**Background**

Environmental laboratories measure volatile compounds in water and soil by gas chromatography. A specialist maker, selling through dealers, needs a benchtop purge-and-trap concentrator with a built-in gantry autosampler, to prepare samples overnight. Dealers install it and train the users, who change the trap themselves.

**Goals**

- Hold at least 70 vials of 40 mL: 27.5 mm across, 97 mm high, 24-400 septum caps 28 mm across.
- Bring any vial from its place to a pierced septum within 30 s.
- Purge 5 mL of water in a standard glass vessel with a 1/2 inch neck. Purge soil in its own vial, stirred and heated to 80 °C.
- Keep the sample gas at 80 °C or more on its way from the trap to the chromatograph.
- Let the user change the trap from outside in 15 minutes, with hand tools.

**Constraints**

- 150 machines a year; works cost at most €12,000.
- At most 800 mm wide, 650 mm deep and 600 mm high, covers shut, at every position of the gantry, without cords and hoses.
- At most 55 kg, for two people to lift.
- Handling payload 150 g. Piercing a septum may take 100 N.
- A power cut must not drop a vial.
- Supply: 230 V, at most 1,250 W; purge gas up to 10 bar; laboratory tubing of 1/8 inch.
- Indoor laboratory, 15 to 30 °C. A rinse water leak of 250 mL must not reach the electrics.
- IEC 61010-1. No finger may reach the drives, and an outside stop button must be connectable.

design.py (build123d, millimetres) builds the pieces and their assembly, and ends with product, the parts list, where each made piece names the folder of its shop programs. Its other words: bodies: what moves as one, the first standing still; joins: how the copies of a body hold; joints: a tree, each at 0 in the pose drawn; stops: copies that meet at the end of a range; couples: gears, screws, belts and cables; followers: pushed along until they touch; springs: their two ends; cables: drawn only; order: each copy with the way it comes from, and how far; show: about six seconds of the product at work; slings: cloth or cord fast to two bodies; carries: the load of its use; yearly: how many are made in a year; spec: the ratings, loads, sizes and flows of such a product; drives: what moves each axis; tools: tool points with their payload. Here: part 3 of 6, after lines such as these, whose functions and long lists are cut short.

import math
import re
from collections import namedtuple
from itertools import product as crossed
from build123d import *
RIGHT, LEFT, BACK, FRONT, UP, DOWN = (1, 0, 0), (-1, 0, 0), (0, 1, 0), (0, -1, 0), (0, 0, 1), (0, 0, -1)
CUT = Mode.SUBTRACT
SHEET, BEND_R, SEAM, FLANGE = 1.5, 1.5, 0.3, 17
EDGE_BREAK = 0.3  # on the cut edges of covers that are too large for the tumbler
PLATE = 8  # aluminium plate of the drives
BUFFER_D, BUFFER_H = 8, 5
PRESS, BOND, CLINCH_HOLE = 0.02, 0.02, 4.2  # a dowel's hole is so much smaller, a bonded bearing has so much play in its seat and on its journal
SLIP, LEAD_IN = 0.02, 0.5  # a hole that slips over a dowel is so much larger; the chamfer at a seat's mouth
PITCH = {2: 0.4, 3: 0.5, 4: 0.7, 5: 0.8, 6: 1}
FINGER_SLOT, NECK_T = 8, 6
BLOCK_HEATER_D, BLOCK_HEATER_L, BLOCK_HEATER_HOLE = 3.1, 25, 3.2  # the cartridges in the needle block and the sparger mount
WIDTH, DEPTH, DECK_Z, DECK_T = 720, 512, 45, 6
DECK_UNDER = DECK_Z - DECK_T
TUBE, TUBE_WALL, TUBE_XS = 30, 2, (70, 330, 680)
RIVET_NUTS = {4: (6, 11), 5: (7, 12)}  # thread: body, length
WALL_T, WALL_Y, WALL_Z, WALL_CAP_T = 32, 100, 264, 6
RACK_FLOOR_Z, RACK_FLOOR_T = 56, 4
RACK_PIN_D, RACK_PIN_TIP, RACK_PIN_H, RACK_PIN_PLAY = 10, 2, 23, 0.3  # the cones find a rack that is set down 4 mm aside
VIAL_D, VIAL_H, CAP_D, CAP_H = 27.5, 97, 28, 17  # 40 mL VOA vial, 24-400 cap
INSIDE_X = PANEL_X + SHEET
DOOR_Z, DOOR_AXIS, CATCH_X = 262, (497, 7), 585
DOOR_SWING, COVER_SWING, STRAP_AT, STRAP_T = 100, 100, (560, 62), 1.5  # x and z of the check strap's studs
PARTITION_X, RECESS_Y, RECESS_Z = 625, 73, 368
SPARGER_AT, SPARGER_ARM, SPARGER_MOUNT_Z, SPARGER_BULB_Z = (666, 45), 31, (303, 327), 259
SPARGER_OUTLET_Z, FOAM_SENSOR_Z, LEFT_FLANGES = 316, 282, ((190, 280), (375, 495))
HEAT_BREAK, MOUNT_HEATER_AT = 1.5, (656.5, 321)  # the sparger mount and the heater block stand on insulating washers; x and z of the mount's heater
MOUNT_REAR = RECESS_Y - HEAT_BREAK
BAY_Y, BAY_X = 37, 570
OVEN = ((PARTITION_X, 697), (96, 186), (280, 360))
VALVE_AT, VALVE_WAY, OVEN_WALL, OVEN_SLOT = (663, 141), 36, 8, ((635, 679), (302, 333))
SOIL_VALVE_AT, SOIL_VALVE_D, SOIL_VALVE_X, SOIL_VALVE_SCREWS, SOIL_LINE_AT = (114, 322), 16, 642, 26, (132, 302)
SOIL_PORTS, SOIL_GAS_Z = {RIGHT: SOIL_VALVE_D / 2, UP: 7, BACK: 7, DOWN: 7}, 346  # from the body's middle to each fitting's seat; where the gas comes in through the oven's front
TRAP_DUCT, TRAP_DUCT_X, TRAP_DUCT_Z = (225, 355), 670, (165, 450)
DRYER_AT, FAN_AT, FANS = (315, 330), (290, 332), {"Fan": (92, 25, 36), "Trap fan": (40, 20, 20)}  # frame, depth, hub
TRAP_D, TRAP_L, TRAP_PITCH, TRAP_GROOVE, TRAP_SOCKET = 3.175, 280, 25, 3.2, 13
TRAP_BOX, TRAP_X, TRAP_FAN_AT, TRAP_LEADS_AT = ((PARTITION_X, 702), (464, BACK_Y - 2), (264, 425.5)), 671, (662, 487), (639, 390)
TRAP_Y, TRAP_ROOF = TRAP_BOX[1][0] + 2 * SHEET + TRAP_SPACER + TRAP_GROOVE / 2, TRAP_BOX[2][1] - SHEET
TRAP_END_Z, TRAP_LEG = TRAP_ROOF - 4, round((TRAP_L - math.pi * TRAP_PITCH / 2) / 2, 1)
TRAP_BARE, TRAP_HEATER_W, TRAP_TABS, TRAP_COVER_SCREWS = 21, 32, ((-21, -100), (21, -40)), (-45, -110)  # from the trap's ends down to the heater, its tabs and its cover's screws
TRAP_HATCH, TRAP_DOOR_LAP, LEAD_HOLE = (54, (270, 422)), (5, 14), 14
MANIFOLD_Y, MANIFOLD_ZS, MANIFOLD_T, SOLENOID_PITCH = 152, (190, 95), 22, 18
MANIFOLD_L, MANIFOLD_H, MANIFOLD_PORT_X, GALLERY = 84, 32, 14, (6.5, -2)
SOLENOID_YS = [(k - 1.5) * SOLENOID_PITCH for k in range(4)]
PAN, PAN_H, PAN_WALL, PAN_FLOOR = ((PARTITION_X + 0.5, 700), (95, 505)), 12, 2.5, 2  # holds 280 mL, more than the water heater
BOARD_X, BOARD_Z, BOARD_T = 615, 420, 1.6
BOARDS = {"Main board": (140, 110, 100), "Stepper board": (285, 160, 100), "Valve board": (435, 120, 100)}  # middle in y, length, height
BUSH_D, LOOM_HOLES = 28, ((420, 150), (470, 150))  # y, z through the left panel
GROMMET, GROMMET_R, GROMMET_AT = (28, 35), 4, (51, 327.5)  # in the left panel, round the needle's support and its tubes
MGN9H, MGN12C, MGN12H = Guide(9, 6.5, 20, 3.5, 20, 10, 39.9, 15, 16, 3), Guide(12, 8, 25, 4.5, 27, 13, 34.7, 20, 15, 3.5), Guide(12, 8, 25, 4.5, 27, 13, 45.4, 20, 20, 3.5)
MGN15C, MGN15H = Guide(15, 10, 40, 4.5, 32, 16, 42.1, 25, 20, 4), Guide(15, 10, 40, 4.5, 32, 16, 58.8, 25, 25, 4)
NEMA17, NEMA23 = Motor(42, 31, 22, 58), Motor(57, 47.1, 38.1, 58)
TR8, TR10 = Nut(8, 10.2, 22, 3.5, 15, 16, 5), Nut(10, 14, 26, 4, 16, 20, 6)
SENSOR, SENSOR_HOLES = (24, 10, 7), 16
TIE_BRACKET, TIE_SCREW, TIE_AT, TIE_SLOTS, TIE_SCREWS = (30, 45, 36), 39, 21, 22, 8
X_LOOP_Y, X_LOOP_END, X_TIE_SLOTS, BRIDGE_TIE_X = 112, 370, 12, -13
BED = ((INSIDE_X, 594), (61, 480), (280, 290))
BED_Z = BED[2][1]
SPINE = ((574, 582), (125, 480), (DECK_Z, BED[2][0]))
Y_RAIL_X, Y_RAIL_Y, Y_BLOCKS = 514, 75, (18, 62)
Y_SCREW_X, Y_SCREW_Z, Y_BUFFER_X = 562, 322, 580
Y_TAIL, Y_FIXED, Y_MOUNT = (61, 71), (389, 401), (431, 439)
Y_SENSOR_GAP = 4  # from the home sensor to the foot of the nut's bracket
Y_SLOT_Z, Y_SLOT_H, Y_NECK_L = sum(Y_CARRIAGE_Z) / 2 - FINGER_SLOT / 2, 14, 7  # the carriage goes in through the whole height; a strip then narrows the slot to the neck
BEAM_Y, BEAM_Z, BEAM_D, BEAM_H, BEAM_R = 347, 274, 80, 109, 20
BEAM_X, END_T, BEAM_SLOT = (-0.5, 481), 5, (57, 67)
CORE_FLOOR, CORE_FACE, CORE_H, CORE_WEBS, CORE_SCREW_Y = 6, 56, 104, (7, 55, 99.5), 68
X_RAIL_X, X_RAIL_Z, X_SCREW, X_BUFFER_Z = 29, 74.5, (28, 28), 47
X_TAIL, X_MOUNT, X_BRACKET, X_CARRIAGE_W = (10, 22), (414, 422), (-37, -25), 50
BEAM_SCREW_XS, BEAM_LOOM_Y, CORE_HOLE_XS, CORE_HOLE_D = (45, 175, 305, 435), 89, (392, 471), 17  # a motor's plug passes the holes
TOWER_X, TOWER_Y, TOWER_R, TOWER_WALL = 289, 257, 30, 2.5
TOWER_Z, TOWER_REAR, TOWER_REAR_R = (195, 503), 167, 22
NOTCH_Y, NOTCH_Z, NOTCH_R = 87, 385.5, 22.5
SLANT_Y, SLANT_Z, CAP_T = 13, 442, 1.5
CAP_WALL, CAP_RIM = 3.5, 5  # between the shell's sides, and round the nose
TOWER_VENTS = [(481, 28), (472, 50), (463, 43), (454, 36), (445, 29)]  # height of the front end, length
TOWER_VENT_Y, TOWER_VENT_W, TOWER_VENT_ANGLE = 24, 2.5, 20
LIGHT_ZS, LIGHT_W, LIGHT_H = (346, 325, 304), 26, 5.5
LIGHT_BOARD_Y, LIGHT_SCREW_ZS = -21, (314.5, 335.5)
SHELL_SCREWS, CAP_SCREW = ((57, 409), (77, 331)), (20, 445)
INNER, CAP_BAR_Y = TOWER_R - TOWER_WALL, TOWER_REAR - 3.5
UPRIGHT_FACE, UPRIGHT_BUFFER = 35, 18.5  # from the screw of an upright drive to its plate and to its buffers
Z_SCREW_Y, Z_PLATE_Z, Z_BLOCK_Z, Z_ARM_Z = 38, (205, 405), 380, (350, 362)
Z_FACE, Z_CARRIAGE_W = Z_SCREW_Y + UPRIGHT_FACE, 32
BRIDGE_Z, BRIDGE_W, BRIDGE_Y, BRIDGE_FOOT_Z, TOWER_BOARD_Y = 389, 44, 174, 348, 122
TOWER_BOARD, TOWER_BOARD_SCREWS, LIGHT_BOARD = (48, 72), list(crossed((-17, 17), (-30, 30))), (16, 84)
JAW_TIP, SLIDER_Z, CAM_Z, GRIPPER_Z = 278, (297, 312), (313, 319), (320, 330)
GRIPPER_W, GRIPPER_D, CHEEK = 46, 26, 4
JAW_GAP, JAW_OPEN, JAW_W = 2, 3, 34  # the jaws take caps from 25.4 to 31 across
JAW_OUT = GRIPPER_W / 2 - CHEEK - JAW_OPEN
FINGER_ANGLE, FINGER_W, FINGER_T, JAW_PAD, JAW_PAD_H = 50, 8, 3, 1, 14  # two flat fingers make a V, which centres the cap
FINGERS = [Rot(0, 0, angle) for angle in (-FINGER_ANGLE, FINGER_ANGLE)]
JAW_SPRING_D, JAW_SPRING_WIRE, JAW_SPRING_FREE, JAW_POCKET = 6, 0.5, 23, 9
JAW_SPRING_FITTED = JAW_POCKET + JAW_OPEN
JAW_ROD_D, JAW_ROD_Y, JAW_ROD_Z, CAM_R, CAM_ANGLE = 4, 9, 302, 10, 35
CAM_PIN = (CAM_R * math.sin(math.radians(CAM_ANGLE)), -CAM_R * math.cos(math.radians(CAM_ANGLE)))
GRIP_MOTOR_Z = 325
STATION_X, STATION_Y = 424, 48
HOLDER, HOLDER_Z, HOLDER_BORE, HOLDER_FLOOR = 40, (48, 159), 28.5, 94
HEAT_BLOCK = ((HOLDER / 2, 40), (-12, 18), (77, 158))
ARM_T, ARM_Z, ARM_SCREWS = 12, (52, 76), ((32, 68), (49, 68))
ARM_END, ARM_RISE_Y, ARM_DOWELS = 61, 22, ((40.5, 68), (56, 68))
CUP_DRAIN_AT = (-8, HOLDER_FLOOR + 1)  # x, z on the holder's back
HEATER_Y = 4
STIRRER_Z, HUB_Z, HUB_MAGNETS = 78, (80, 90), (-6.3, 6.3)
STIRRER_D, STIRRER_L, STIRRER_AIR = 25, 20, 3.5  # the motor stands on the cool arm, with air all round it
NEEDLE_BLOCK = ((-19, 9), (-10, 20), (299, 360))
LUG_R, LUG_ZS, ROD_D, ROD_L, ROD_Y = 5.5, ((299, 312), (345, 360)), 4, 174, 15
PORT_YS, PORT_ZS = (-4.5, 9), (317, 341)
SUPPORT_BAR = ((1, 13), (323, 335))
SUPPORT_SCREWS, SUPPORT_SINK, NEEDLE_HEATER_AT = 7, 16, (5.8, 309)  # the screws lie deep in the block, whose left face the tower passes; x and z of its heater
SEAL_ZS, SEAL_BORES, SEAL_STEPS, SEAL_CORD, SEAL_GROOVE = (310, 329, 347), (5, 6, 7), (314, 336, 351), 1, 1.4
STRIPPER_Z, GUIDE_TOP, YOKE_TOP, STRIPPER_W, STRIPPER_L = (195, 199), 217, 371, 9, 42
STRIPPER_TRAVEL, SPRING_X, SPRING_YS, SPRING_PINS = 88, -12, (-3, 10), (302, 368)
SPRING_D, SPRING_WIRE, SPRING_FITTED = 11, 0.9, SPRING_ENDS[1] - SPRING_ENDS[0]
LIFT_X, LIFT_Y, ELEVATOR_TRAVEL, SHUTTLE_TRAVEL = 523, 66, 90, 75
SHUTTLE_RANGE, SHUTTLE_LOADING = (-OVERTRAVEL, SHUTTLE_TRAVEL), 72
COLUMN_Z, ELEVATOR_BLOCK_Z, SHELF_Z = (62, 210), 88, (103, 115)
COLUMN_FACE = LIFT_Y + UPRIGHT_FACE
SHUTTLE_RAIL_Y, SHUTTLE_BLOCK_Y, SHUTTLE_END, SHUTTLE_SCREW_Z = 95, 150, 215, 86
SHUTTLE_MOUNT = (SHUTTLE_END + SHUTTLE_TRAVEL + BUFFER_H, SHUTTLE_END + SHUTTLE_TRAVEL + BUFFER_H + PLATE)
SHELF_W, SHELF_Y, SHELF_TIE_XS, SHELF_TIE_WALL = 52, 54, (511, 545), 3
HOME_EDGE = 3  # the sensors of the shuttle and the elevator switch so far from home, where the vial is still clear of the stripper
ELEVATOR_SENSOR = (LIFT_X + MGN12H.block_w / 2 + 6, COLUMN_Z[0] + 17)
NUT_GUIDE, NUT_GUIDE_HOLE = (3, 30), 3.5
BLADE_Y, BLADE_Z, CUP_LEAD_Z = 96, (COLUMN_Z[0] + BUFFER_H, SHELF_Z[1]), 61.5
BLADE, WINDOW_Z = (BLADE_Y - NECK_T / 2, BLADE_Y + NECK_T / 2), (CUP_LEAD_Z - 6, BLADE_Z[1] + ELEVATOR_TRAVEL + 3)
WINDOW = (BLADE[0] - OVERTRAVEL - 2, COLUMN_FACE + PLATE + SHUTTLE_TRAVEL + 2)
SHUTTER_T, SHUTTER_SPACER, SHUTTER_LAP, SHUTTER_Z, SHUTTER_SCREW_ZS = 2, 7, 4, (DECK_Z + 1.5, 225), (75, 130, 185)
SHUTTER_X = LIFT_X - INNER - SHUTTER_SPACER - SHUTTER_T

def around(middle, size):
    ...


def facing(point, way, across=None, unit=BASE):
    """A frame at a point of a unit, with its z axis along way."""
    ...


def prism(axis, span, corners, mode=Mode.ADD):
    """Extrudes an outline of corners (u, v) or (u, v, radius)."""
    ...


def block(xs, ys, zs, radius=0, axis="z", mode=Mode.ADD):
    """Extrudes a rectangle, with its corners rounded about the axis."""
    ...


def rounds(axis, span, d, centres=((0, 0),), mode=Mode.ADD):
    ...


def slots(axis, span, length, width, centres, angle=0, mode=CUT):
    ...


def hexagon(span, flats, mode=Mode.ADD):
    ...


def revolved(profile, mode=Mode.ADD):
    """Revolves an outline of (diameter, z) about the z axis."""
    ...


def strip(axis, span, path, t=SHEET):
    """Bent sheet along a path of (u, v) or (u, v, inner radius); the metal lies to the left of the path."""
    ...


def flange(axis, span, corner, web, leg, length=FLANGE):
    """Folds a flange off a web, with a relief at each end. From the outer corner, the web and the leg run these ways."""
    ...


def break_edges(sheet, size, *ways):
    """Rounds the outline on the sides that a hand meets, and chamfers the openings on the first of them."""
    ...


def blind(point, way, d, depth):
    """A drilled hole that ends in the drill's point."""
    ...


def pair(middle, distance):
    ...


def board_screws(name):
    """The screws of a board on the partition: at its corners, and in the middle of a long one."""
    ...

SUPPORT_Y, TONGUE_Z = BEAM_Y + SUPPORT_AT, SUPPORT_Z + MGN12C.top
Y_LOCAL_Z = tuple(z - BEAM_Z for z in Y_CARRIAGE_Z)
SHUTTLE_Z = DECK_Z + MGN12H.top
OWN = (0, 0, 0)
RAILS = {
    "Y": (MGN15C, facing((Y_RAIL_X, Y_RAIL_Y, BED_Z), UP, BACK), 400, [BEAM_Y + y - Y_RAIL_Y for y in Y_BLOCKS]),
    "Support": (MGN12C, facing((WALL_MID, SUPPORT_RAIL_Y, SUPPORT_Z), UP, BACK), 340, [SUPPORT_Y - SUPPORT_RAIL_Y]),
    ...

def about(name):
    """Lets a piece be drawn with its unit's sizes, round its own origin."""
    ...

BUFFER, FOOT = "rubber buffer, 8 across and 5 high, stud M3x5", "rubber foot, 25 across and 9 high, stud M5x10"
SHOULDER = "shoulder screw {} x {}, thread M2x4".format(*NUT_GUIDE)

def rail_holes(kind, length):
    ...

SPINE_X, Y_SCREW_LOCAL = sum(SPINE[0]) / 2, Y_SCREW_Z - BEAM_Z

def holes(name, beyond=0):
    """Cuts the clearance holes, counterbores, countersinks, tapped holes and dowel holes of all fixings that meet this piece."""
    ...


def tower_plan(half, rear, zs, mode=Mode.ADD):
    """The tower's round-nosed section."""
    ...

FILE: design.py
def tower_side(inset):
    """The tower seen from the side, with its slanted nose and rounded back, drawn in by inset."""
    top, slope = TOWER_Z[1] - inset, (SLANT_Y + TOWER_R) / (TOWER_Z[1] - SLANT_Z)
    y = lambda z: (z - SLANT_Z) * slope - TOWER_R + inset * math.hypot(1, slope)
    low = SLANT_Z - 20
    return [(y(low), TOWER_Z[0]), (TOWER_REAR + 1, TOWER_Z[0]), (TOWER_REAR + 1, NOTCH_Z + 22), (TOWER_REAR - inset, NOTCH_Z + 22), (TOWER_REAR - inset, top, TOWER_REAR_R - inset), (y(top), top, 8 - inset), (y(low), low)]


def make_tower_shell(edge=EDGE_BREAK):
    across, angle = around(0, 2 * TOWER_R), math.radians(TOWER_VENT_ANGLE)
    with BuildPart() as body, about("Tower shell"):
        tower_plan(TOWER_R, TOWER_REAR, TOWER_Z)
        prism("x", across, tower_side(CAP_T), Mode.INTERSECT)
        prism("x", across, [(NOTCH_Y, TOWER_Z[0]), (TOWER_REAR, TOWER_Z[0]), (TOWER_REAR, NOTCH_Z), (NOTCH_Y, NOTCH_Z, NOTCH_R)], CUT)
        slots("y", (-TOWER_R, -TOWER_R / 2), LIGHT_W + 0.2, LIGHT_H + 0.4, [(0, z) for z in LIGHT_ZS])
    with BuildPart() as shell:  # one sheet, rolled round the nose
        thicken(body.faces().sort_by(SortBy.AREA)[-3:], -TOWER_WALL)
        with about("Tower shell"):
            for z, length in TOWER_VENTS:
                slots("x", across, length + TOWER_VENT_W, TOWER_VENT_W, [(TOWER_VENT_Y + length / 2 * math.cos(angle), z + length / 2 * math.sin(angle))], TOWER_VENT_ANGLE)
            break_edges(shell, edge, RIGHT)
            holes("Tower shell")
    return shell.part


def make_cap_bar():
    with BuildPart() as bar, about("Cap bar"):  # welded between the shell's sides
        block(around(0, 2 * INNER), (CAP_BAR_Y - 12, CAP_BAR_Y), around(CAP_SCREW[1], PLATE))
        holes("Cap bar")
    return bar.part


def make_tower_cap():
    across, zs = around(0, 2 * TOWER_R), (NOTCH_Z + 22, TOWER_Z[1])
    with BuildPart() as over_shell, about("Tower cap"):
        tower_plan(TOWER_R, TOWER_REAR, zs)
        prism("x", across, tower_side(CAP_T), CUT)
    with BuildPart() as plug, about("Tower cap"):  # centres the cap between the shell's sides
        tower_plan(TOWER_R - CAP_RIM + SEAM, TOWER_REAR, zs)
        block(around(0, 2 * (INNER - SEAM)), (0, TOWER_REAR), zs)
        prism("x", across, tower_side(CAP_WALL), CUT)
    with BuildPart() as cap:
        thicken(over_shell.faces().filter_by(GeomType.CYLINDER).sort_by(Axis.Y)[0], -CAP_RIM)  # a solid rim, which stands square on the edge of the shell's nose
        add([over_shell.part, plug.part])
        with about("Tower cap"):
            prism("x", across, tower_side(0), Mode.INTERSECT)
            holes("Tower cap")
    return cap.part


def make_light_bar():
    with BuildPart() as core:
        slots("y", (-TOWER_R - 1, -TOWER_R / 2), LIGHT_W, LIGHT_H, [(0, 0)], mode=Mode.ADD)
        rounds("z", around(0, 20), 2 * TOWER_R + 0.6, mode=Mode.INTERSECT)
    with BuildPart() as bar:  # a wedge, glued in from outside
        thicken(core.faces().sort_by(Axis.Y)[0], -TOWER_WALL - 0.2)
    return bar.part


def make_light_holder():
    with BuildPart() as holder, about("Light holder"):  # glued into the nose, with a window for each colour
        zs = (LIGHT_ZS[2] - 8, LIGHT_ZS[0] + 10)
        block(around(0, LIGHT_BOARD[0]), (-INNER, LIGHT_BOARD_Y), zs)
        rounds("z", zs, 2 * INNER - 0.2, mode=Mode.INTERSECT)
        for z in LIGHT_ZS:
            block(around(0, 12), (-INNER, LIGHT_BOARD_Y), (z - 4, z + 6), 1.5, "y", CUT)
        holes("Light holder")
    return holder.part


# ---------------------------------------------------------------- Y drive

def bearing_seat(point, way, d, depth, through):
    """A ball bearing's seat, with a lead-in and a shoulder for the outer ring."""
    bore = round(d) - 2.5
    with Locations(facing(point, way)):
        revolved([(0, 0), (d + 2 * LEAD_IN, 0), (d, LEAD_IN), (d, depth), (bore, depth), (bore, through), (0, through)], CUT)


def neck(xs, ys, zs):
    """Thins a plate from both faces, where it passes a slot."""
    for span in zip(zs, around(sum(zs) / 2, NECK_T)):
        block(xs, ys, span, mode=CUT)


def make_y_spine():
    with BuildPart() as spine, about("Y spine"):
        block(*SPINE)
        for ys in ((155, 285), (315, 450)):
            block(SPINE[0], ys, (DECK_Z + 30, BED[2][0] - 35), 12, "x", CUT)
        holes("Y spine")
    return spine.part


def make_y_bed():
    with BuildPart() as bed, about("Y bed"):
        block(*BED)
        holes("Y bed")
    return bed.part


def make_y_tail_block():
    with BuildPart() as tail, about("Y tail block"):
        block((INSIDE_X + 4, Y_BUFFER_X + 8), Y_TAIL, (BED_Z, Y_SCREW_Z + 18))
        bearing_seat((Y_SCREW_X, Y_TAIL[1], Y_SCREW_Z), FRONT, 13 + BOND, 5, Y_TAIL[1] - Y_TAIL[0])
        holes("Y tail block")
    return tail.part


def make_y_bearing_block():
    with BuildPart() as fixed, about("Y bearing block"):
        block((Y_SCREW_X - 17, Y_BUFFER_X + 10), Y_FIXED, (BED_Z, Y_SCREW_Z + 22))
        bearing_seat((Y_SCREW_X, Y_FIXED[1], Y_SCREW_Z), FRONT, 22, 7, Y_FIXED[1] - Y_FIXED[0])
        holes("Y bearing block")
    return fixed.part


def make_bearing_retainer():
    with BuildPart() as retainer, about("Bearing retainer"):
        span = (Y_FIXED[1], Y_FIXED[1] + 2)
        block(around(Y_SCREW_X, 28), span, around(Y_SCREW_Z, 42), 6, "y")
        rounds("y", span, 18, [(Y_SCREW_X, Y_SCREW_Z)], CUT)
        holes("Bearing retainer")
    return retainer.part


def make_y_motor_mount():
    with BuildPart() as mount, about("Y motor mount"):
        block(around(Y_SCREW_X, NEMA23.frame + 1), Y_MOUNT, (BED_Z, Y_SCREW_Z + 29))
        rounds("y", Y_MOUNT, NEMA23.pilot + 0.1, [(Y_SCREW_X, Y_SCREW_Z)], CUT)
        holes("Y motor mount")
    return mount.part


def make_y_carriage():
    with BuildPart() as carriage, about("Y carriage"):
        left, side, ear = BEAM_X[1] + PLATE, Y_RAIL_X + 18, Y_SCREW_X - 19
        prism("z", Y_LOCAL_Z, [(left, 0), (ear, 0), (ear, 16, 2), (side, 16, 6), (side, BEAM_D, 2), (left, BEAM_D)])
        neck((left, left + Y_NECK_L), (0, BEAM_D), Y_LOCAL_Z)
        holes("Y carriage")
    return carriage.part


def make_y_nut_bracket():
    with BuildPart() as bracket, about("Y nut bracket"):
        left, neck, right, (low, high) = Y_RAIL_X - 9, Y_SCREW_X - 17, Y_BUFFER_X + 6, around(Y_SCREW_LOCAL, 31)
        foot = BED_Z + SENSOR[2] + Y_SENSOR_GAP - BEAM_Z  # the home sensor's target
        prism("y", (-PLATE, 0), [(left, low, 2), (neck - 6, low, 6), (neck, foot, 2), (right, foot, 2), (right, high, 2), (neck, high, 2), (neck, Y_LOCAL_Z[1] + 2, 6), (left, Y_LOCAL_Z[1] + 2, 2)])
        rounds("y", (-PLATE, 0), TR10.body + 0.5, [(Y_SCREW_X, Y_SCREW_LOCAL)], CUT)
        holes("Y nut bracket")
    return bracket.part


def make_tie_bracket():
    with BuildPart() as bracket:
        width, foot, leg = TIE_BRACKET
        strip("x", around(0, width), [(-foot, 0), (0, 0), (0, leg)])
        slots("y", (-SHEET, 0), 6, 2.5, [(x, TIE_AT) for x in pair(0, TIE_SLOTS)], 90)  # for cables along the leg
        slots("y", (-SHEET, 0), 6, 2.5, [(0, z) for z in pair(TIE_AT, TIE_SLOTS)])  # for cables across it
        holes("Tie bracket")
    return bracket.part


def make_support_tongue():
    with BuildPart() as tongue, about("Support tongue"):
        ys, zs = around(SUPPORT_Y, 40), (TONGUE_Z, TONGUE_Z + PLATE)
        block((BEAM_X[0], WALL_T - SHEET - 0.5), ys, zs)
        neck((BEAM_X[0], SHEET + 0.5), ys, zs)
        holes("Support tongue")
    return tongue.part


# ---------------------------------------------------------------- Inside the beam

CORE_REAR, CORE_LEDGE = BEAM_D - SHEET, BEAM_D + 15
CORE_OUTLINE = [(3, SHEET), (16, SHEET), (16, 0), (BEAM_D, 0), (BEAM_D, SHEET), (CORE_LEDGE, SHEET), (CORE_LEDGE, CORE_FLOOR), (CORE_REAR, CORE_FLOOR),
                (CORE_REAR, CORE_H), (CORE_FACE, CORE_H), (CORE_FACE, CORE_FLOOR), (3, CORE_FLOOR)]
CORE_VOIDS = [((CORE_FACE + 6, CORE_REAR - 4), zs) for zs in ((CORE_WEBS[0] + 4.5, CORE_WEBS[1] - 4.5), (CORE_WEBS[1] + 4.5, CORE_WEBS[2] - 4.5))]


def make_beam_core():
    with BuildPart() as core, about("Beam core"):
        prism("x", BEAM_X, CORE_OUTLINE)
        for ys, zs in CORE_VOIDS:
            block(BEAM_X, ys, zs, 2, "x", CUT)
        rounds("y", (CORE_FACE, CORE_REAR), CORE_HOLE_D, [(x, X_SCREW[1]) for x in CORE_HOLE_XS], CUT)
        holes("Beam core")
    return core.part


def make_x_tail_block():
    with BuildPart() as tail, about("X tail block"):
        block(X_TAIL, around(X_SCREW[0], 30), (CORE_FLOOR, X_BUFFER_Z + 6))
        bearing_seat((X_TAIL[1], *X_SCREW), LEFT, 13 + BOND, 5, X_TAIL[1] - X_TAIL[0])
        holes("X tail block")
    return tail.part


def make_x_motor_mount():
    with BuildPart() as mount, about("X motor mount"):
        block(X_MOUNT, around(X_SCREW[0], NEMA17.frame + 1), (CORE_FLOOR, X_BUFFER_Z + 6))
        rounds("x", X_MOUNT, NEMA17.pilot + 0.1, [X_SCREW], CUT)
        block(X_MOUNT, (0, X_SCREW[0]), around(X_SCREW[1], TR10.screw + 1), mode=CUT)  # lets the screw in from the side
        holes("X motor mount")
    return mount.part


def make_x_carriage():
    with BuildPart() as carriage, about("X carriage"):
        xs, front, (low, high) = around(TOWER_X, X_CARRIAGE_W), TOWER_Y + Z_FACE + PLATE - BEAM_Y, around(X_RAIL_Z, 36)
        block(xs, (front, CORE_FACE - MGN15H.top), (low, high))
        block(xs, (-2, 10), (BEAM_SLOT[1] - 1, high), mode=CUT)  # the upper cover hangs in this gap
        block(xs, (-2, 10), (low, BEAM_SLOT[0] + 1), mode=CUT)
        holes("X carriage")
    return carriage.part


def make_x_nut_bracket():
    with BuildPart() as bracket, about("X nut bracket"):
        xs, (front, rear), low, top = [TOWER_X + x for x in X_BRACKET], around(X_SCREW[0], 32), X_SCREW[1] - 11, X_RAIL_Z + 8
        prism("x", xs, [(front - 1, low, 2), (rear, low, 2), (rear, X_BUFFER_Z + 6, 2), (rear - 6, X_BUFFER_Z + 12, 8), (rear - 6, top, 2), (front - 1, top, 2)])
        rounds("x", xs, TR10.body + 0.5, [X_SCREW], CUT)
        holes("X nut bracket")
    return bracket.part


# ---------------------------------------------------------------- Inside the tower

def make_z_plate():
    with BuildPart() as plate, about("Z plate"):
        block((-INNER, INNER), (Z_FACE, Z_FACE + PLATE), Z_PLATE_Z)
        holes("Z plate")
    return plate.part


def make_motor_plate():
    with BuildPart() as plate:
        prism("z", (0, PLATE), [(-INNER, -22, 4), (INNER, -22, 4), (INNER, UPRIGHT_FACE + PLATE), (-INNER, UPRIGHT_FACE + PLATE)])
        rounds("z", (0, PLATE), NEMA17.pilot + 0.1, mode=CUT)
        holes("Motor plate")
    return plate.part


def make_tail_plate():
    with BuildPart() as plate:
        prism("z", (-PLATE, 0), [(-18, -11, 10), (18, -11, 10), (18, UPRIGHT_FACE + PLATE), (-18, UPRIGHT_FACE + PLATE)])
        bearing_seat(OWN, DOWN, 11 + BOND, 5, PLATE)
        holes("Tail plate")
    return plate.part

def make_z_carriage():
    with BuildPart() as carriage, about("Z carriage"):
        front, rear, (low, high), top = GRIPPER_D / 2, Z_FACE - MGN9H.top, Z_ARM_Z, Z_PLATE_Z[1] - BUFFER_H
        prism("x", around(0, Z_CARRIAGE_W), [(front, GRIPPER_Z[0]), (front + PLATE, GRIPPER_Z[0]), (front + PLATE, low, 4.5), (rear, low), (rear, top), (rear - PLATE, top), (rear - PLATE, high, 4.5), (front, high, 4)])
        block((0, 20), (rear - PLATE, rear), (high + 8, top))  # over the home sensor
        rounds("z", Z_ARM_Z, TR8.body + 0.3, [(0, Z_SCREW_Y)], CUT)
        holes("Z carriage")
    return carriage.part


def make_cable_bridge():
    with BuildPart() as bridge, about("Cable bridge"):
        tab = Z_FACE + PLATE + SHEET
        strip("x", around(0, BRIDGE_W), [(tab, BRIDGE_Z - 20), (tab, BRIDGE_Z), (BRIDGE_Y, BRIDGE_Z), (BRIDGE_Y, BRIDGE_FOOT_Z), (BRIDGE_Y + 38, BRIDGE_FOOT_Z)])
        rounds("z", (BRIDGE_Z, BRIDGE_Z + SHEET), CLINCH_HOLE, [(x, TOWER_BOARD_Y + y) for x, y in TOWER_BOARD_SCREWS], CUT)
        slots("z", (BRIDGE_FOOT_Z, BRIDGE_FOOT_Z + SHEET), 6, 2.5, [(BRIDGE_TIE_X, BEAM_Y - TOWER_Y + y) for y in pair(X_LOOP_Y, X_TIE_SLOTS)])  # for a cable tie
        holes("Cable bridge")
    return bridge.part


def make_gripper_body():
    with BuildPart() as body, about("Gripper body"):
        across = around(0, GRIPPER_D)
        block(around(0, GRIPPER_W), across, (SLIDER_Z[0], GRIPPER_Z[1]), 2)
        block(around(0, GRIPPER_W - 2 * CHEEK), across, (SLIDER_Z[0], GRIPPER_Z[0]), mode=CUT)
        rounds("z", (GRIP_MOTOR_Z, GRIPPER_Z[1]), 16.5, mode=CUT)
        rounds("z", GRIPPER_Z, 5.6, mode=CUT)
        rounds("x", around(0, GRIPPER_W), JAW_ROD_D - PRESS, [(y, JAW_ROD_Z) for y in (-JAW_ROD_Y, JAW_ROD_Y)], CUT)
        holes("Gripper body")
    return body.part


def make_jaw():
    with BuildPart() as jaw, about("Jaw"):
        face = CAP_D / 2 + JAW_PAD
        block((JAW_GAP, JAW_OUT), around(0, JAW_W), SLIDER_Z)
        with Locations(*FINGERS):
            block((face, face + FINGER_T), around(0, FINGER_W), (JAW_TIP, SLIDER_Z[0]))
        block((-JAW_GAP, CAM_PIN[0] + 1.5), around(CAM_PIN[1] + 0.5, 9), (SLIDER_Z[1] - 4.5, SLIDER_Z[1]), 1.5, mode=CUT)  # the cam's pin pushes on its outer wall
        rounds("x", (0, JAW_OUT), JAW_ROD_D + 0.1, [(y, JAW_ROD_Z) for y in (-JAW_ROD_Y, JAW_ROD_Y)], CUT)
        rounds("x", (JAW_OUT - JAW_POCKET, JAW_OUT), JAW_SPRING_D + 0.5, [(0, JAW_ROD_Z)], CUT)
    return jaw.part


def make_jaw_pad():
    with BuildPart() as pad:
        block((0, JAW_PAD), around(0, FINGER_W), (0, JAW_PAD_H))
    return pad.part


def make_jaw_spring():
    return make_ring(JAW_SPRING_D, JAW_SPRING_D - 2 * JAW_SPRING_WIRE, JAW_SPRING_FITTED)


def make_jaw_cam():
    with BuildPart() as cam, about("Jaw cam"):
        rounds("z", CAM_Z, 25)
        rounds("z", CAM_Z, 3, mode=CUT)
        rounds("z", CAM_Z, 3 - PRESS, [CAM_PIN, (-CAM_PIN[0], -CAM_PIN[1])], CUT)
        holes("Jaw cam")
    return cam.part


# ---------------------------------------------------------------- Shuttle and elevator

def make_shuttle_carriage():
    with BuildPart() as carriage, about("Shuttle carriage"):
        front, floor = COLUMN_FACE + PLATE, SHUTTLE_Z + PLATE
        xs = around(LIFT_X, 48)
        block(xs, (front, SHUTTLE_END), (SHUTTLE_Z, floor))
        block(xs, (front, front + 10), (floor, 124))
        block(around(LIFT_X, 28), (SHUTTLE_END - 12, SHUTTLE_END), (floor, SHUTTLE_SCREW_Z + 24))
        rounds("y", (SHUTTLE_END - 12, SHUTTLE_END), TR8.body + 0.3, [(LIFT_X, SHUTTLE_SCREW_Z)], CUT)
        rounds("y", (front, front + 10), 8, [(x, SHUTTLE_SCREW_Z) for x in pair(LIFT_X, TR8.circle)], CUT)  # for the driver
        holes("Shuttle carriage")
    return carriage.part


def make_shuttle_motor_mount():
    with BuildPart() as mount, about("Shuttle motor mount"):
        block(around(LIFT_X, NEMA17.frame + 1), SHUTTLE_MOUNT, (DECK_Z, SHUTTLE_SCREW_Z + 24))
        rounds("y", SHUTTLE_MOUNT, NEMA17.pilot + 0.1, [(LIFT_X, SHUTTLE_SCREW_Z)], CUT)
        holes("Shuttle motor mount")
    return mount.part


def make_elevator_column():
    with BuildPart() as column, about("Elevator column"):
        block(around(LIFT_X, 2 * INNER), (COLUMN_FACE, COLUMN_FACE + PLATE), COLUMN_Z)
        holes("Elevator column")
    return column.part


def make_elevator_carriage():
    with BuildPart() as carriage, about("Elevator carriage"):
        (left, right), rear, low = around(LIFT_X, SHELF_W), COLUMN_FACE - MGN12H.top, BLADE_Z[0]
        side, edge = ELEVATOR_SENSOR[0] - 5.5, ELEVATOR_SENSOR[1] - HOME_EDGE  # the notch that the home sensor looks through
        block((left, right), (SHELF_Y, rear), SHELF_Z)
        prism("y", (rear - PLATE, rear), [(left, low), (side, low), (side, edge, 4.5), (right, edge), (right, SHELF_Z[0]), (left, SHELF_Z[0])])
        block((left, left + PLATE), (rear, BLADE[1]), BLADE_Z)
        block((STATION_X + ARM_END - ARM_T, left), BLADE, BLADE_Z)
        slots("z", SHELF_Z, 2 * (LIFT_Y - SHELF_Y) + 11, 11, [(LIFT_X, SHELF_Y)], 90)  # lets the screw and the nut's body in from the front
        rounds("z", SHELF_Z, 3.2, [(x, SHELF_Y + SHELF_TIE_WALL + 0.5) for x in SHELF_TIE_XS], CUT)
        holes("Elevator carriage")
    return carriage.part


def make_shutter():
    with BuildPart() as shutter, about("Shutter"):
        web = (SHUTTER_X, SHUTTER_X + SHUTTER_T)
        block(web, (WINDOW[0] - SHUTTLE_RANGE[1] - SHUTTER_LAP, WINDOW[1] - SHUTTLE_RANGE[0] + SHUTTER_LAP), SHUTTER_Z, 3, "x")
        block(web, around(BLADE_Y, FINGER_SLOT), WINDOW_Z, 2, "x", CUT)
        holes("Shutter")
    return shutter.part


# ---------------------------------------------------------------- Needle station

def make_elevator_arm():
    with BuildPart() as arm, about("Elevator arm"):
        start, (low, high), seat = HOLDER / 2 + 1, ARM_Z, STIRRER_Z - STIRRER_L
        tongue = [(start, seat, 5.5), (-12, seat), (-12, low)]  # carries the stirrer, inside the holder's foot
        prism("y", around(0, ARM_T), [*tongue, (ARM_END, low), (ARM_END, high), (start, high)])
        rear = BLADE[0] - STATION_Y  # cranked back to the carriage's blade
        prism("x", (ARM_END - ARM_T, ARM_END), [(0, low), (rear, low), (rear, BLADE_Z[1]), (ARM_RISE_Y, BLADE_Z[1]), (ARM_RISE_Y, high), (0, high)])
        holes("Elevator arm")
    return arm.part


def make_holder():
    with BuildPart() as holder, about("Holder"):
        half, low, room, seat = HOLDER / 2, HOLDER_Z[0], STIRRER_D + 2 * STIRRER_AIR, STIRRER_Z - STIRRER_L
        block(around(0, HOLDER), around(0, HOLDER), HOLDER_Z, 2)
        revolved([(0, HOLDER_FLOOR), (HOLDER_BORE, HOLDER_FLOOR), (HOLDER_BORE, HOLDER_Z[1] - 1), (HOLDER_BORE + 2, HOLDER_Z[1]), (0, HOLDER_Z[1])], CUT)
        revolved([(0, low), (room, low), (room, HUB_Z[0]), (23, HUB_Z[0]), (23, HOLDER_FLOOR - 2), (0, HOLDER_FLOOR - 2)], CUT)  # for the stirrer
        slots("x", (half - 4, half), 2 * (ARM_Z[1] - low), 10, [(-11, low)], 90)
        block((half - 8, half), around(0, ARM_T + 4), (low - 10, seat + 5), 4.5, "x", CUT)  # clears the arm's tongue
        slots("y", (half - 6, half), 2 * (seat + 8 - low), 8, [(0, low)], 90)  # for the stirrer's lead
        port((CUP_DRAIN_AT[0], half, CUP_DRAIN_AT[1]), FRONT, 5, 4, 3, 11)  # drains the needle's rinse water
        holes("Holder")
    return holder.part


def make_heater_block():
    with BuildPart() as heater, about("Heater block"):
        (left, right), (front, rear), (low, top) = HEAT_BLOCK
        block(*HEAT_BLOCK)
        block((left + 2, ARM_END), (front, -ARM_T / 2 - HEAT_BREAK), (ARM_Z[0] + 8, low))
        slots("x", (right - 7, right), 2 * (top - low - 4), 6.1, [(HEATER_Y, top)], 90)
        for z in (140, 149.5):
            blind((left + 4.5, front, z), BACK, 2.5, 8)
        for y in (-3.5, 4):
            blind((left + 2.5, y, top), DOWN, 2, 6)
        holes("Heater block")
    return heater.part


def make_magnet_hub():
    with BuildPart() as hub, about("Magnet hub"):
        rounds("z", HUB_Z, 21)
        rounds("z", HUB_Z, 3, mode=CUT)
        rounds("z", (HUB_Z[1] - 3, HUB_Z[1]), 6.1, [(x, 0) for x in HUB_MAGNETS], CUT)
        holes("Magnet hub")
    return hub.part


def port(point, way, d, deep, passage, length):
    """A flat-bottomed port for a tube fitting, and the passage behind it."""
    core = d - PITCH[d]
    with Locations(facing(point, way)):
        revolved([(0, 0), (d, 0), (d, deep), (core, deep), (core, deep + 2 * PITCH[d]), (0, deep + 2 * PITCH[d])], CUT)
    blind(point, way, passage, length)


def make_needle_block():
    with BuildPart() as head, about("Needle block"):
        (left, right), (front, rear), (low, top) = NEEDLE_BLOCK
        block(*NEEDLE_BLOCK, 1)
        for zs in LUG_ZS:
            rounds("z", zs, 2 * LUG_R, [(0, -ROD_Y)])
            block(around(0, 2 * LUG_R), (-ROD_Y, front), zs)
        rounds("z", (low, top), 5.5 - PRESS, [(0, -ROD_Y), (0, ROD_Y)], CUT)
        (narrow, middle, wide), (first, second, third) = SEAL_BORES, SEAL_STEPS
        revolved([(0, top), (10, top), (10, top - 7), (9, top - 7), (9, third), (wide + 0.8, third), (wide, third - 0.4), (wide, second), (middle + 0.8, second), (middle, second - 0.4),
                  (middle, first), (narrow, first - 0.3), (narrow, low), (0, low)], CUT)  # for the needle's head, M10 x 1, and its O-rings, each with a lead-in
        rounds("z", (low, GUIDE_TOP + STRIPPER_TRAVEL + 0.5), 7, mode=CUT)
        for y, z in crossed(PORT_YS, PORT_ZS):
            port((right, y, z), LEFT, 5, 4, 1.6, right)
        for z in PORT_ZS:
            blind((0, front, z), BACK, 2, PORT_YS[1] - front + 0.5)
        for y in SPRING_YS:
            rounds("z", (low, top), SPRING_D + 0.6, [(SPRING_X, y)], CUT)
            blind((left, y, SPRING_PINS[0]), RIGHT, 2 - PRESS, 14.5)
        blind((NEEDLE_HEATER_AT[0], rear, NEEDLE_HEATER_AT[1]), FRONT, BLOCK_HEATER_HOLE, BLOCK_HEATER_L)
        holes("Needle block")
    return head.part


def make_needle_support():
    with BuildPart() as support, about("Needle support"):
        block((NEEDLE_BLOCK[0][1], 124), *SUPPORT_BAR)
        holes("Needle support")
    return support.part


def make_stripper_plate():
    with BuildPart() as plate, about("Stripper plate"):
        slots("z", STRIPPER_Z, STRIPPER_L, STRIPPER_W, [(0, 0)], 90, Mode.ADD)
        rounds("z", STRIPPER_Z, ROD_D - PRESS, [(0, -ROD_Y), (0, ROD_Y)], CUT)
        rounds("z", STRIPPER_Z, 5, mode=CUT)
    return plate.part


def make_needle_guide():
    with BuildPart() as guide, about("Needle guide"):
        low, seat = STRIPPER_Z
        revolved([(3.5, low), (4.4, low), (5.04, low + 0.5), (5.04, seat), (6, seat), (6, GUIDE_TOP - 0.3), (5.4, GUIDE_TOP), (3.5, GUIDE_TOP)])
    return guide.part


def make_yoke():
    with BuildPart() as yoke, about("Yoke"):
        low = NEEDLE_BLOCK[2][1]
        block(around(0, STRIPPER_W), around(0, STRIPPER_L), (low, YOKE_TOP), 2)
        block(around(0, STRIPPER_W), around(0, 18), (low, low + 5), mode=CUT)
        rounds("z", (low, YOKE_TOP), ROD_D + 0.05, [(0, -ROD_Y), (0, ROD_Y)], CUT)
        rounds("x", around(0, STRIPPER_W), 3 - PRESS, [(y, SPRING_PINS[1]) for y in SPRING_YS], CUT)
        holes("Yoke")
    return yoke.part


def make_stripper_spring():
    with BuildPart() as spring:
        rounds("z", (0, SPRING_FITTED), SPRING_D)
        rounds("z", (0, SPRING_FITTED), SPRING_D - 2 * SPRING_WIRE, mode=CUT)
        for zs in ((0, 6), (SPRING_FITTED - 6, SPRING_FITTED)):  # the eyes of its loops
            block(around(0, 5.4), around(0, SPRING_D), zs, mode=CUT)
    return spring.part


# ---------------------------------------------------------------- Gas and liquid side

def make_bay_panel():
    with BuildPart() as panel, about("Bay panel"):
        web = (BAY_Y - SHEET, BAY_Y)
        block((INSIDE_X, BAY_X), web, (DECK_Z, DOOR_Z - 2))
        flange("z", (DECK_Z + 25, DOOR_Z - 12), (INSIDE_X, BAY_Y), (1, 0), (0, -1))
        flange("x", (INSIDE_X + 20, BAY_X), (BAY_Y, DECK_Z), (0, 1), (-1, 0))
        holes("Bay panel")
    return panel.part


def make_sparger_mount():
    with BuildPart() as mount, about("Sparger mount"):
        (x, y), (low, top) = SPARGER_AT, SPARGER_MOUNT_Z
        rounds("z", SPARGER_MOUNT_Z, 28, [SPARGER_AT])
        block(around(x, 28), (y, MOUNT_REAR), SPARGER_MOUNT_Z)
        with Locations((x, y, low)):  # for the ferrule nut, M16 x 1
            revolved([(0, 0), (16, 0), (16, 7), (15, 7), (15, 10), (0, 10)], CUT)
        port((x, y, top), DOWN, 6, 5, 4, top - low)
        port((x, MOUNT_REAR, SPARGER_OUTLET_Z), FRONT, 6, 5, 3, MOUNT_REAR - y)
        blind((MOUNT_HEATER_AT[0], MOUNT_REAR, MOUNT_HEATER_AT[1]), FRONT, BLOCK_HEATER_HOLE, BLOCK_HEATER_L)
        holes("Sparger mount")
    return mount.part


def soil_openings(span):
    """The soil valve and the soil line pass from the dry side into the oven."""
    rounds("x", span, SOIL_VALVE_D + 1, [SOIL_VALVE_AT], CUT)
    rounds("x", span, 8, [SOIL_LINE_AT], CUT)


def oven_openings():
    """The six-port valve slides in from the lid's side, with its tubes already in their ports; and the ways of the tubes."""
    (back, front), (near, far), (low, top) = OVEN
    slots("z", (top - 10, top), 64 + VALVE_WAY, VALVE_WAY, [(VALVE_AT[0] + 32, VALVE_AT[1])])
    rounds("y", (near, near + 10), 10, [(SPARGER_AT[0], SPARGER_OUTLET_Z)], CUT)
    rounds("y", (near, near + 10), 5, [(SOIL_VALVE_X, SOIL_GAS_Z)], CUT)
    block(OVEN_SLOT[0], (far - 10, far), OVEN_SLOT[1], 3, "y", CUT)
    soil_openings((back, back + 10))


def make_oven_box():
    with BuildPart() as box, about("Oven box"):
        (back, front), (near, far), (low, top) = OVEN
        inset = BEND_R + SHEET + 1
        strip("y", (near + inset, far - inset), [(front, top), (back, top), (back, low), (front - 16, low)])  # a short floor leaves room for the punch
        strip("z", (low + inset, top - inset), [(front, far), (back, far), (back, near), (front, near)])
        oven_openings()
        holes("Oven box")
    return box.part


def make_oven_lid():
    with BuildPart() as lid, about("Oven lid"):
        (back, front), (near, far), zs = OVEN
        outside = front + BEND_R + SHEET
        strip("z", zs, [(outside - 19, near - SHEET), (outside, near - SHEET), (outside, far + SHEET), (outside - 19, far + SHEET)])
        holes("Oven lid")
    return lid.part


def make_trap_duct():
    with BuildPart() as duct, about("Trap duct"):  # tubes and leads pass its open ends, so that it lifts off the moisture trap
        (near, far), wall, web = TRAP_DUCT, PARTITION_X + SHEET, (TRAP_DUCT_X - SHEET, TRAP_DUCT_X)
        strip("z", TRAP_DUCT_Z, [(wall, near - FLANGE), (wall, near), (TRAP_DUCT_X, near), (TRAP_DUCT_X, far), (wall, far), (wall, far + FLANGE)])
        rounds("x", web, 88, [FAN_AT], CUT)
        holes("Trap duct")
    return duct.part


def make_trap_box():
    with BuildPart() as box, about("Trap box"):  # open toward the trap door
        (left, right), (front, rear), (low, top) = TRAP_BOX
        inset = BEND_R + SHEET + 1
        strip("x", (left + inset, right - inset), [(rear, top), (front, top), (front, low), (rear, low)])
        strip("z", (low + inset, top - inset), [(left, rear), (left, front), (right, front), (right, rear)])
        rounds("z", (TRAP_ROOF, top), 8.5, [(x, TRAP_Y) for x in pair(TRAP_X, TRAP_PITCH)], CUT)
        rounds("z", (low, low + SHEET), 34, [TRAP_FAN_AT], CUT)
        rounds("y", (front, front + SHEET), LEAD_HOLE, [TRAP_LEADS_AT], CUT)
        holes("Trap box")
    return box.part


def trap_outline(span, width, mode=Mode.ADD):
    """A strip that follows the trap from under its nuts, and ends round about its bend."""
    block(around(0, width), span, (-TRAP_LEG, -TRAP_BARE), mode=mode)
    rounds("y", span, width, [(0, -TRAP_LEG)], mode)


def make_heater_cover():
    with BuildPart() as cover:  # keeps the trap in the heater's grooves
        trap_outline((TRAP_GROOVE / 2, TRAP_GROOVE / 2 + SHEET), TRAP_HEATER_W)
        holes("Heater cover")
    return cover.part


def make_manifold():
    with BuildPart() as manifold:
        block((0, MANIFOLD_T), around(0, MANIFOLD_L), around(0, MANIFOLD_H))
        for y in SOLENOID_YS:
            with Locations(facing((MANIFOLD_T, y, GALLERY[1]), LEFT)):  # for a cartridge valve, M10 x 1
                revolved([(0, 0), (10, 0), (10, 7), (9, 7), (9, 10.5), (0, 10.5)], CUT)
            blind((MANIFOLD_T, y, GALLERY[1]), LEFT, 2, MANIFOLD_T - GALLERY[0])
            port((MANIFOLD_PORT_X, y, MANIFOLD_H / 2), DOWN, 6, 7, 2, MANIFOLD_H / 2 - GALLERY[1] - 2)
        for way in (FRONT, BACK):
            port((GALLERY[0], -way[1] * MANIFOLD_L / 2, GALLERY[1]), way, 6, 7, 4, MANIFOLD_L / 2 + 1)
        holes("Manifold")
    return manifold.part


def make_drip_pan():
    with BuildPart() as pan, about("Drip pan"):  # under the manifolds, the water heater and the unions
        block(*PAN, (DECK_Z, DECK_Z + PAN_H), 8)
        block(*[(low + PAN_WALL, high - PAN_WALL) for low, high in PAN], (DECK_Z + PAN_FLOOR, DECK_Z + PAN_H), 8 - PAN_WALL, mode=CUT)
    return pan.part


# ---------------------------------------------------------------- Boards

def bare_board(width, height, screws, d=3.2):
    block(around(0, width), around(0, height), (0, BOARD_T))
    rounds("z", (0, BOARD_T), d, screws, CUT)


def make_main_board():
    with BuildPart() as board:
        bare_board(*BOARDS["Main board"][1:], board_screws("Main board"))
    return board.part


def make_stepper_board():
    with BuildPart() as board:
        bare_board(*BOARDS["Stepper board"][1:], board_screws("Stepper board"))
    return board.part


def make_valve_board():
    with BuildPart() as board:
        bare_board(*BOARDS["Valve board"][1:], board_screws("Valve board"))
    return board.part


def make_tower_board():
    with BuildPart() as board:
        bare_board(*TOWER_BOARD, TOWER_BOARD_SCREWS)
    return board.part


def make_light_board():
    with BuildPart() as board:
        bare_board(*LIGHT_BOARD, [(0, z - LIGHT_ZS[1]) for z in LIGHT_SCREW_ZS], 2.7)
    return board.part


# ---------------------------------------------------------------- Standard parts

HEADS = {"ISO4762": {2: (3.8, 1.5), 3: (5.5, 2.5), 4: (7, 3)}, "ISO7380": {3: (5.7, 2), 4: (7.6, 2.5)}, "ISO10642": {2: (4.48, 1.3), 3: (6.72, 2), 4: (8.96, 2.5)}, "TAPPING": {2.2: (4.2, 1.3)}}  # head, socket


def make_fixing(part):
    """A screw, buffer or foot, with its seat at the origin and its thread toward -z."""
    kind, (d, length) = part.split()[0], map(float, re.search(r"([\d.]+)x([\d.]+)$", part).groups())
    tip = [(0, -length), (0.76 * d, -length), (d, 0.12 * d - length)]
    with BuildPart() as fixing:
        if part in (BUFFER, FOOT):
            across, high = (BUFFER_D, BUFFER_H) if part == BUFFER else (25, DECK_UNDER - TUBE)
            revolved([*tip, (d, 0), (across, 0), (across, high - 1), (across - 2, high), (0, high)])
        elif part == SHOULDER:
            across, high = NUT_GUIDE
            revolved([*tip, (d, 0), (across, 0), (across, high), (across + 2, high), (across + 2, high + 2), (0, high + 2)])
            hexagon((high + 0.5, high + 2), 2, CUT)
        elif kind == "ISO4026":
            revolved([*tip, (d, 0), (0, 0)])
            hexagon((-0.39 * length, 0), d / 2, CUT)
        else:
            head, socket = HEADS[kind][d]
            if kind == "ISO4762":
                top, shape = d, [*tip, (d, 0), (head, 0), (head, 0.9 * d), (0.9 * head, d)]
            elif kind == "ISO7380":
                top, shape = 0.55 * d, [*tip, (d, 0), (head, 0), (head, d / 12), (0.91 * head, 0.22 * d), (0.7 * head, 0.42 * d), (0.45 * head, 0.55 * d)]
            elif kind == "ISO10642":
                top, shape = 0, [*tip, (d, -0.62 * d), (head, 0)]
            else:
                top, shape = 0.83 * d, [(0, -length), (0.2 * d, -length), (d, 0.8 * d - length), (d, 0), (head, 0), (head, 0.48 * d), (0.66 * head, 0.83 * d)]
            revolved([*shape, (0, top)])
            hexagon((top - (0.55 if kind == "ISO4762" else 0.4) * d, top), socket, CUT)
    return fixing.part


def make_dowel(d, length):
    with BuildPart() as dowel:
        revolved([(0, 0), (0.8 * d, 0), (d, 0.1 * d), (d, length - 0.1 * d), (0.8 * d, length), (0, length)])
    return dowel.part


def make_rack_pin():
    with BuildPart() as pin:
        revolved([(0, -DECK_T), (5.4, -DECK_T), (6, 0.3 - DECK_T), (6, 0), (RACK_PIN_D, 0), (RACK_PIN_D, RACK_FLOOR_Z + 1 - DECK_Z), (RACK_PIN_TIP, RACK_PIN_H), (0, RACK_PIN_H)])
    return pin.part


def make_ring(outside, bore, length):
    """A plain washer, bush, standoff, bearing ring or tube."""
    with BuildPart() as ring:
        rounds("z", (0, length), outside)
        rounds("z", (0, length), bore, mode=CUT)
    return ring.part


def make_flanged(d, length, flange_d, flange_t, bore):
    """A clinch nut: its flange stands on the sheet at z = 0."""
    with BuildPart() as bush:
        revolved([(bore, -length), (d, -length), (d, 0), (flange_d, 0), (flange_d, flange_t), (bore, flange_t)])
    return bush.part


def make_disc(d, height):
    with BuildPart() as disc:
        revolved([(0, 0), (d - 0.3, 0), (d, 0.2), (d, height - 0.2), (d - 0.3, height), (0, height)])
    return disc.part


def make_nut(d, flats, height):
    with BuildPart() as nut:
        hexagon((0, height), flats)
        rounds("z", (0, height), d, mode=CUT)
    return nut.part


def make_spring_anchor():
    """A pin with a head, behind which the spring's loop hangs."""
    with BuildPart() as pin:
        revolved([(0, 0), (2.4, 0), (3, 0.3), (3, 18), (5, 18), (5, 19), (0, 19)])
    return pin.part


def make_stud():
    with BuildPart() as stud:
        revolved([(0, 0), (4, 0), (4, 9.5), (3.1, 10), (0, 10)])
    return stud.part


def make_rivet_nut(d):
    """Its head lies flush at z = 0."""
    body, length = RIVET_NUTS[d]
    with BuildPart() as nut:  # without the bulge that setting raises behind the wall
        revolved([(d, 0), (body + 2, 0), (body, -1), (body, -length), (d, -length)])
    return nut.part


def make_grommet():
    with BuildPart() as grommet:  # flange, neck, lip and opening
        for span, out, mode in (((-1, 0), 2, Mode.ADD), ((0, SHEET), 0, Mode.ADD), ((SHEET, SHEET + 1), 0.6, Mode.ADD), ((-1, SHEET + 1), -1, CUT)):
            block(span, *[around(0, size + 2 * out) for size in GROMMET], GROMMET_R + out, "x", mode)
    return grommet.part


def make_lead_grommet():
    with BuildPart() as grommet:  # the sheet lies under z = 0
        bore, lip = LEAD_HOLE - 3, LEAD_HOLE + 1.2
        revolved([(bore, -SHEET - 1), (lip, -SHEET - 1), (lip, -SHEET), (LEAD_HOLE, -SHEET), (LEAD_HOLE, 0), (LEAD_HOLE + 4, 0), (LEAD_HOLE + 4, 1), (bore, 1)])
    return grommet.part


def make_loom_plug():
    with BuildPart() as plug:  # holds the beam's cables in a row, level with the middle of the panel's slot
        rounds("x", (0, PLATE), CORE_HOLE_D + 0.4)
        slots("x", (0, PLATE), 14, 5, [(0, 0)])
    return plug.part


def make_snap_bush():
    with BuildPart() as bush:
        bore, wall = BUSH_D - 2.4, BUSH_D - 0.2
        revolved([(bore, -5), (wall - 0.6, -5), (BUSH_D + 0.8, -SHEET - 0.1), (wall, -SHEET - 0.1), (wall, 0), (BUSH_D + 4, 0), (BUSH_D + 4, 1.5), (bore, 1.5)])
    return bush.part


def make_o_ring(bore):
    with BuildPart() as ring:
        Torus((bore + SEAL_CORD) / 2, SEAL_CORD / 2)
    return ring.part


def make_cable_tie(slots_apart, wall=SHEET):
    """Round the cables on a wall's face at z = 0, and through two slots in the wall; the cables run along y."""
    with BuildPart() as tie:  # without its lock
        block(around(0, slots_apart), around(0, 2.5), (-wall - 1, 5.8), 1, "y")
        block(around(0, slots_apart - 2), around(0, 2.5), (-wall, 4.8), mode=CUT)
    return tie.part


def make_cable_clip():
    with BuildPart() as clip:
        block(around(0, 8), around(0, 16), (0, 0.8))
        block(around(0, 5), around(0, 10), (0, 8.4), 1, "x")
        block(around(0, 5), around(0, 8), (0.8, 7.4), mode=CUT)
    return clip.part


def make_door_strap():
    """As it lies behind the shut door; it is taut at the end of the door's swing."""
    half, fold = BAY_Y / 2 - SHEET, 12
    on_door, on_panel = [Vector(STRAP_AT[0], y) - Vector(*DOOR_AXIS) for y in (SHEET + STRAP_T, BAY_Y - SHEET - STRAP_T)]
    taut = (on_door.rotate(Axis.Z, -DOOR_SWING) - on_panel).length
    leg = (taut - math.pi * (fold + STRAP_T / 2)) / 2 - half + 2 * (fold + STRAP_T)
    with BuildPart() as strap:
        strip("z", around(0, 15), [(8, half), (-leg, half, fold), (-leg, -half, fold), (8, -half)], STRAP_T)
        rounds("y", (-half, half), 4.3, mode=CUT)
    return strap.part


BEARINGS = {"685": (5, 6.9, 11, 5), "686": (6, 8.2, 13, 5), "608": (8, 12.5, 22, 7)}  # bore, inner ring, outside, width


def make_inner_ring(size):
    bore, ring, outside, width = BEARINGS[size]
    return make_ring(ring, bore, width)


def make_outer_ring(size):
    bore, ring, outside, width = BEARINGS[size]
    return make_ring(outside, ring + 0.4, width)


# ---------------------------------------------------------------- Bought drive parts

def rail_section(kind, play=0):
    half, (low, high) = kind.width / 2 + play, around(kind.height - 2.5, 2 - 2 * play)
    side = [(half, -play), (half, low), (half - 0.8, (low + high) / 2), (half, high), (half, kind.height + play)]
    return side + [(-y, z) for y, z in side[::-1]]


def make_rail(axis):
    kind, frame, length, blocks = RAILS[axis]
    with BuildPart() as rail:
        prism("x", (0, length), rail_section(kind))
        centres = [(x, 0) for x in rail_holes(kind, length)]
        rounds("z", (0, kind.height), 3.5, centres, CUT)
        rounds("z", (kind.height - kind.sink, kind.height), 6, centres, CUT)
    return rail.part


def make_rail_block(axis):
    kind = RAILS[axis][0]
    with BuildPart() as slider:
        low, length = kind.width / 3 - 1, around(0, kind.block_l)
        block(length, around(0, kind.block_w - 1), (low, kind.top - 0.5))
        block(around(0, kind.block_l - 10), around(0, kind.block_w), (low, kind.top))
        prism("x", length, rail_section(kind, 0.04), CUT)
        holes(f"{axis} block")
    return slider.part


def make_stepper(name, kind=NEMA17, shaft=8):
    with BuildPart() as motor:
        half, stack = kind.frame / 2, kind.length - 18
        if kind == NEMA23:
            block((-half, half), (-half, half), (-5, 0), 4)
        cut = 4 if kind == NEMA17 else 19
        prism("z", (-stack, 0), [(sx * a, sy * b) for sx, sy, flip in ((1, 1, 1), (-1, 1, -1), (-1, -1, 1), (1, -1, -1)) for a, b in [(half, half - cut), (half - cut, half)][::flip]])
        block(around(0, 38), around(0, 38), (-kind.length, -stack), 6)  # encoder
        block((19, half + 5), around(0, 12), around(9 - kind.length, 8))  # keyed plug
        rounds("z", (0, 2), kind.pilot)
        revolved([(0, -45), (5.05, -45), (5.05, -33), (0.6 * kind.frame + 0.6, -33), (0.6 * kind.frame + 0.6, -5), (shaft + 0.05, -5), (shaft + 0.05, 2), (0, 2)], CUT)
        holes(name)
    return motor.part


def rotor_profile(kind, shaft):
    return [(0, -44.5), (5, -44.5), (5, -32.9), (0.6 * kind.frame, -32.9), (0.6 * kind.frame, -5.1), (shaft, -5.1)]
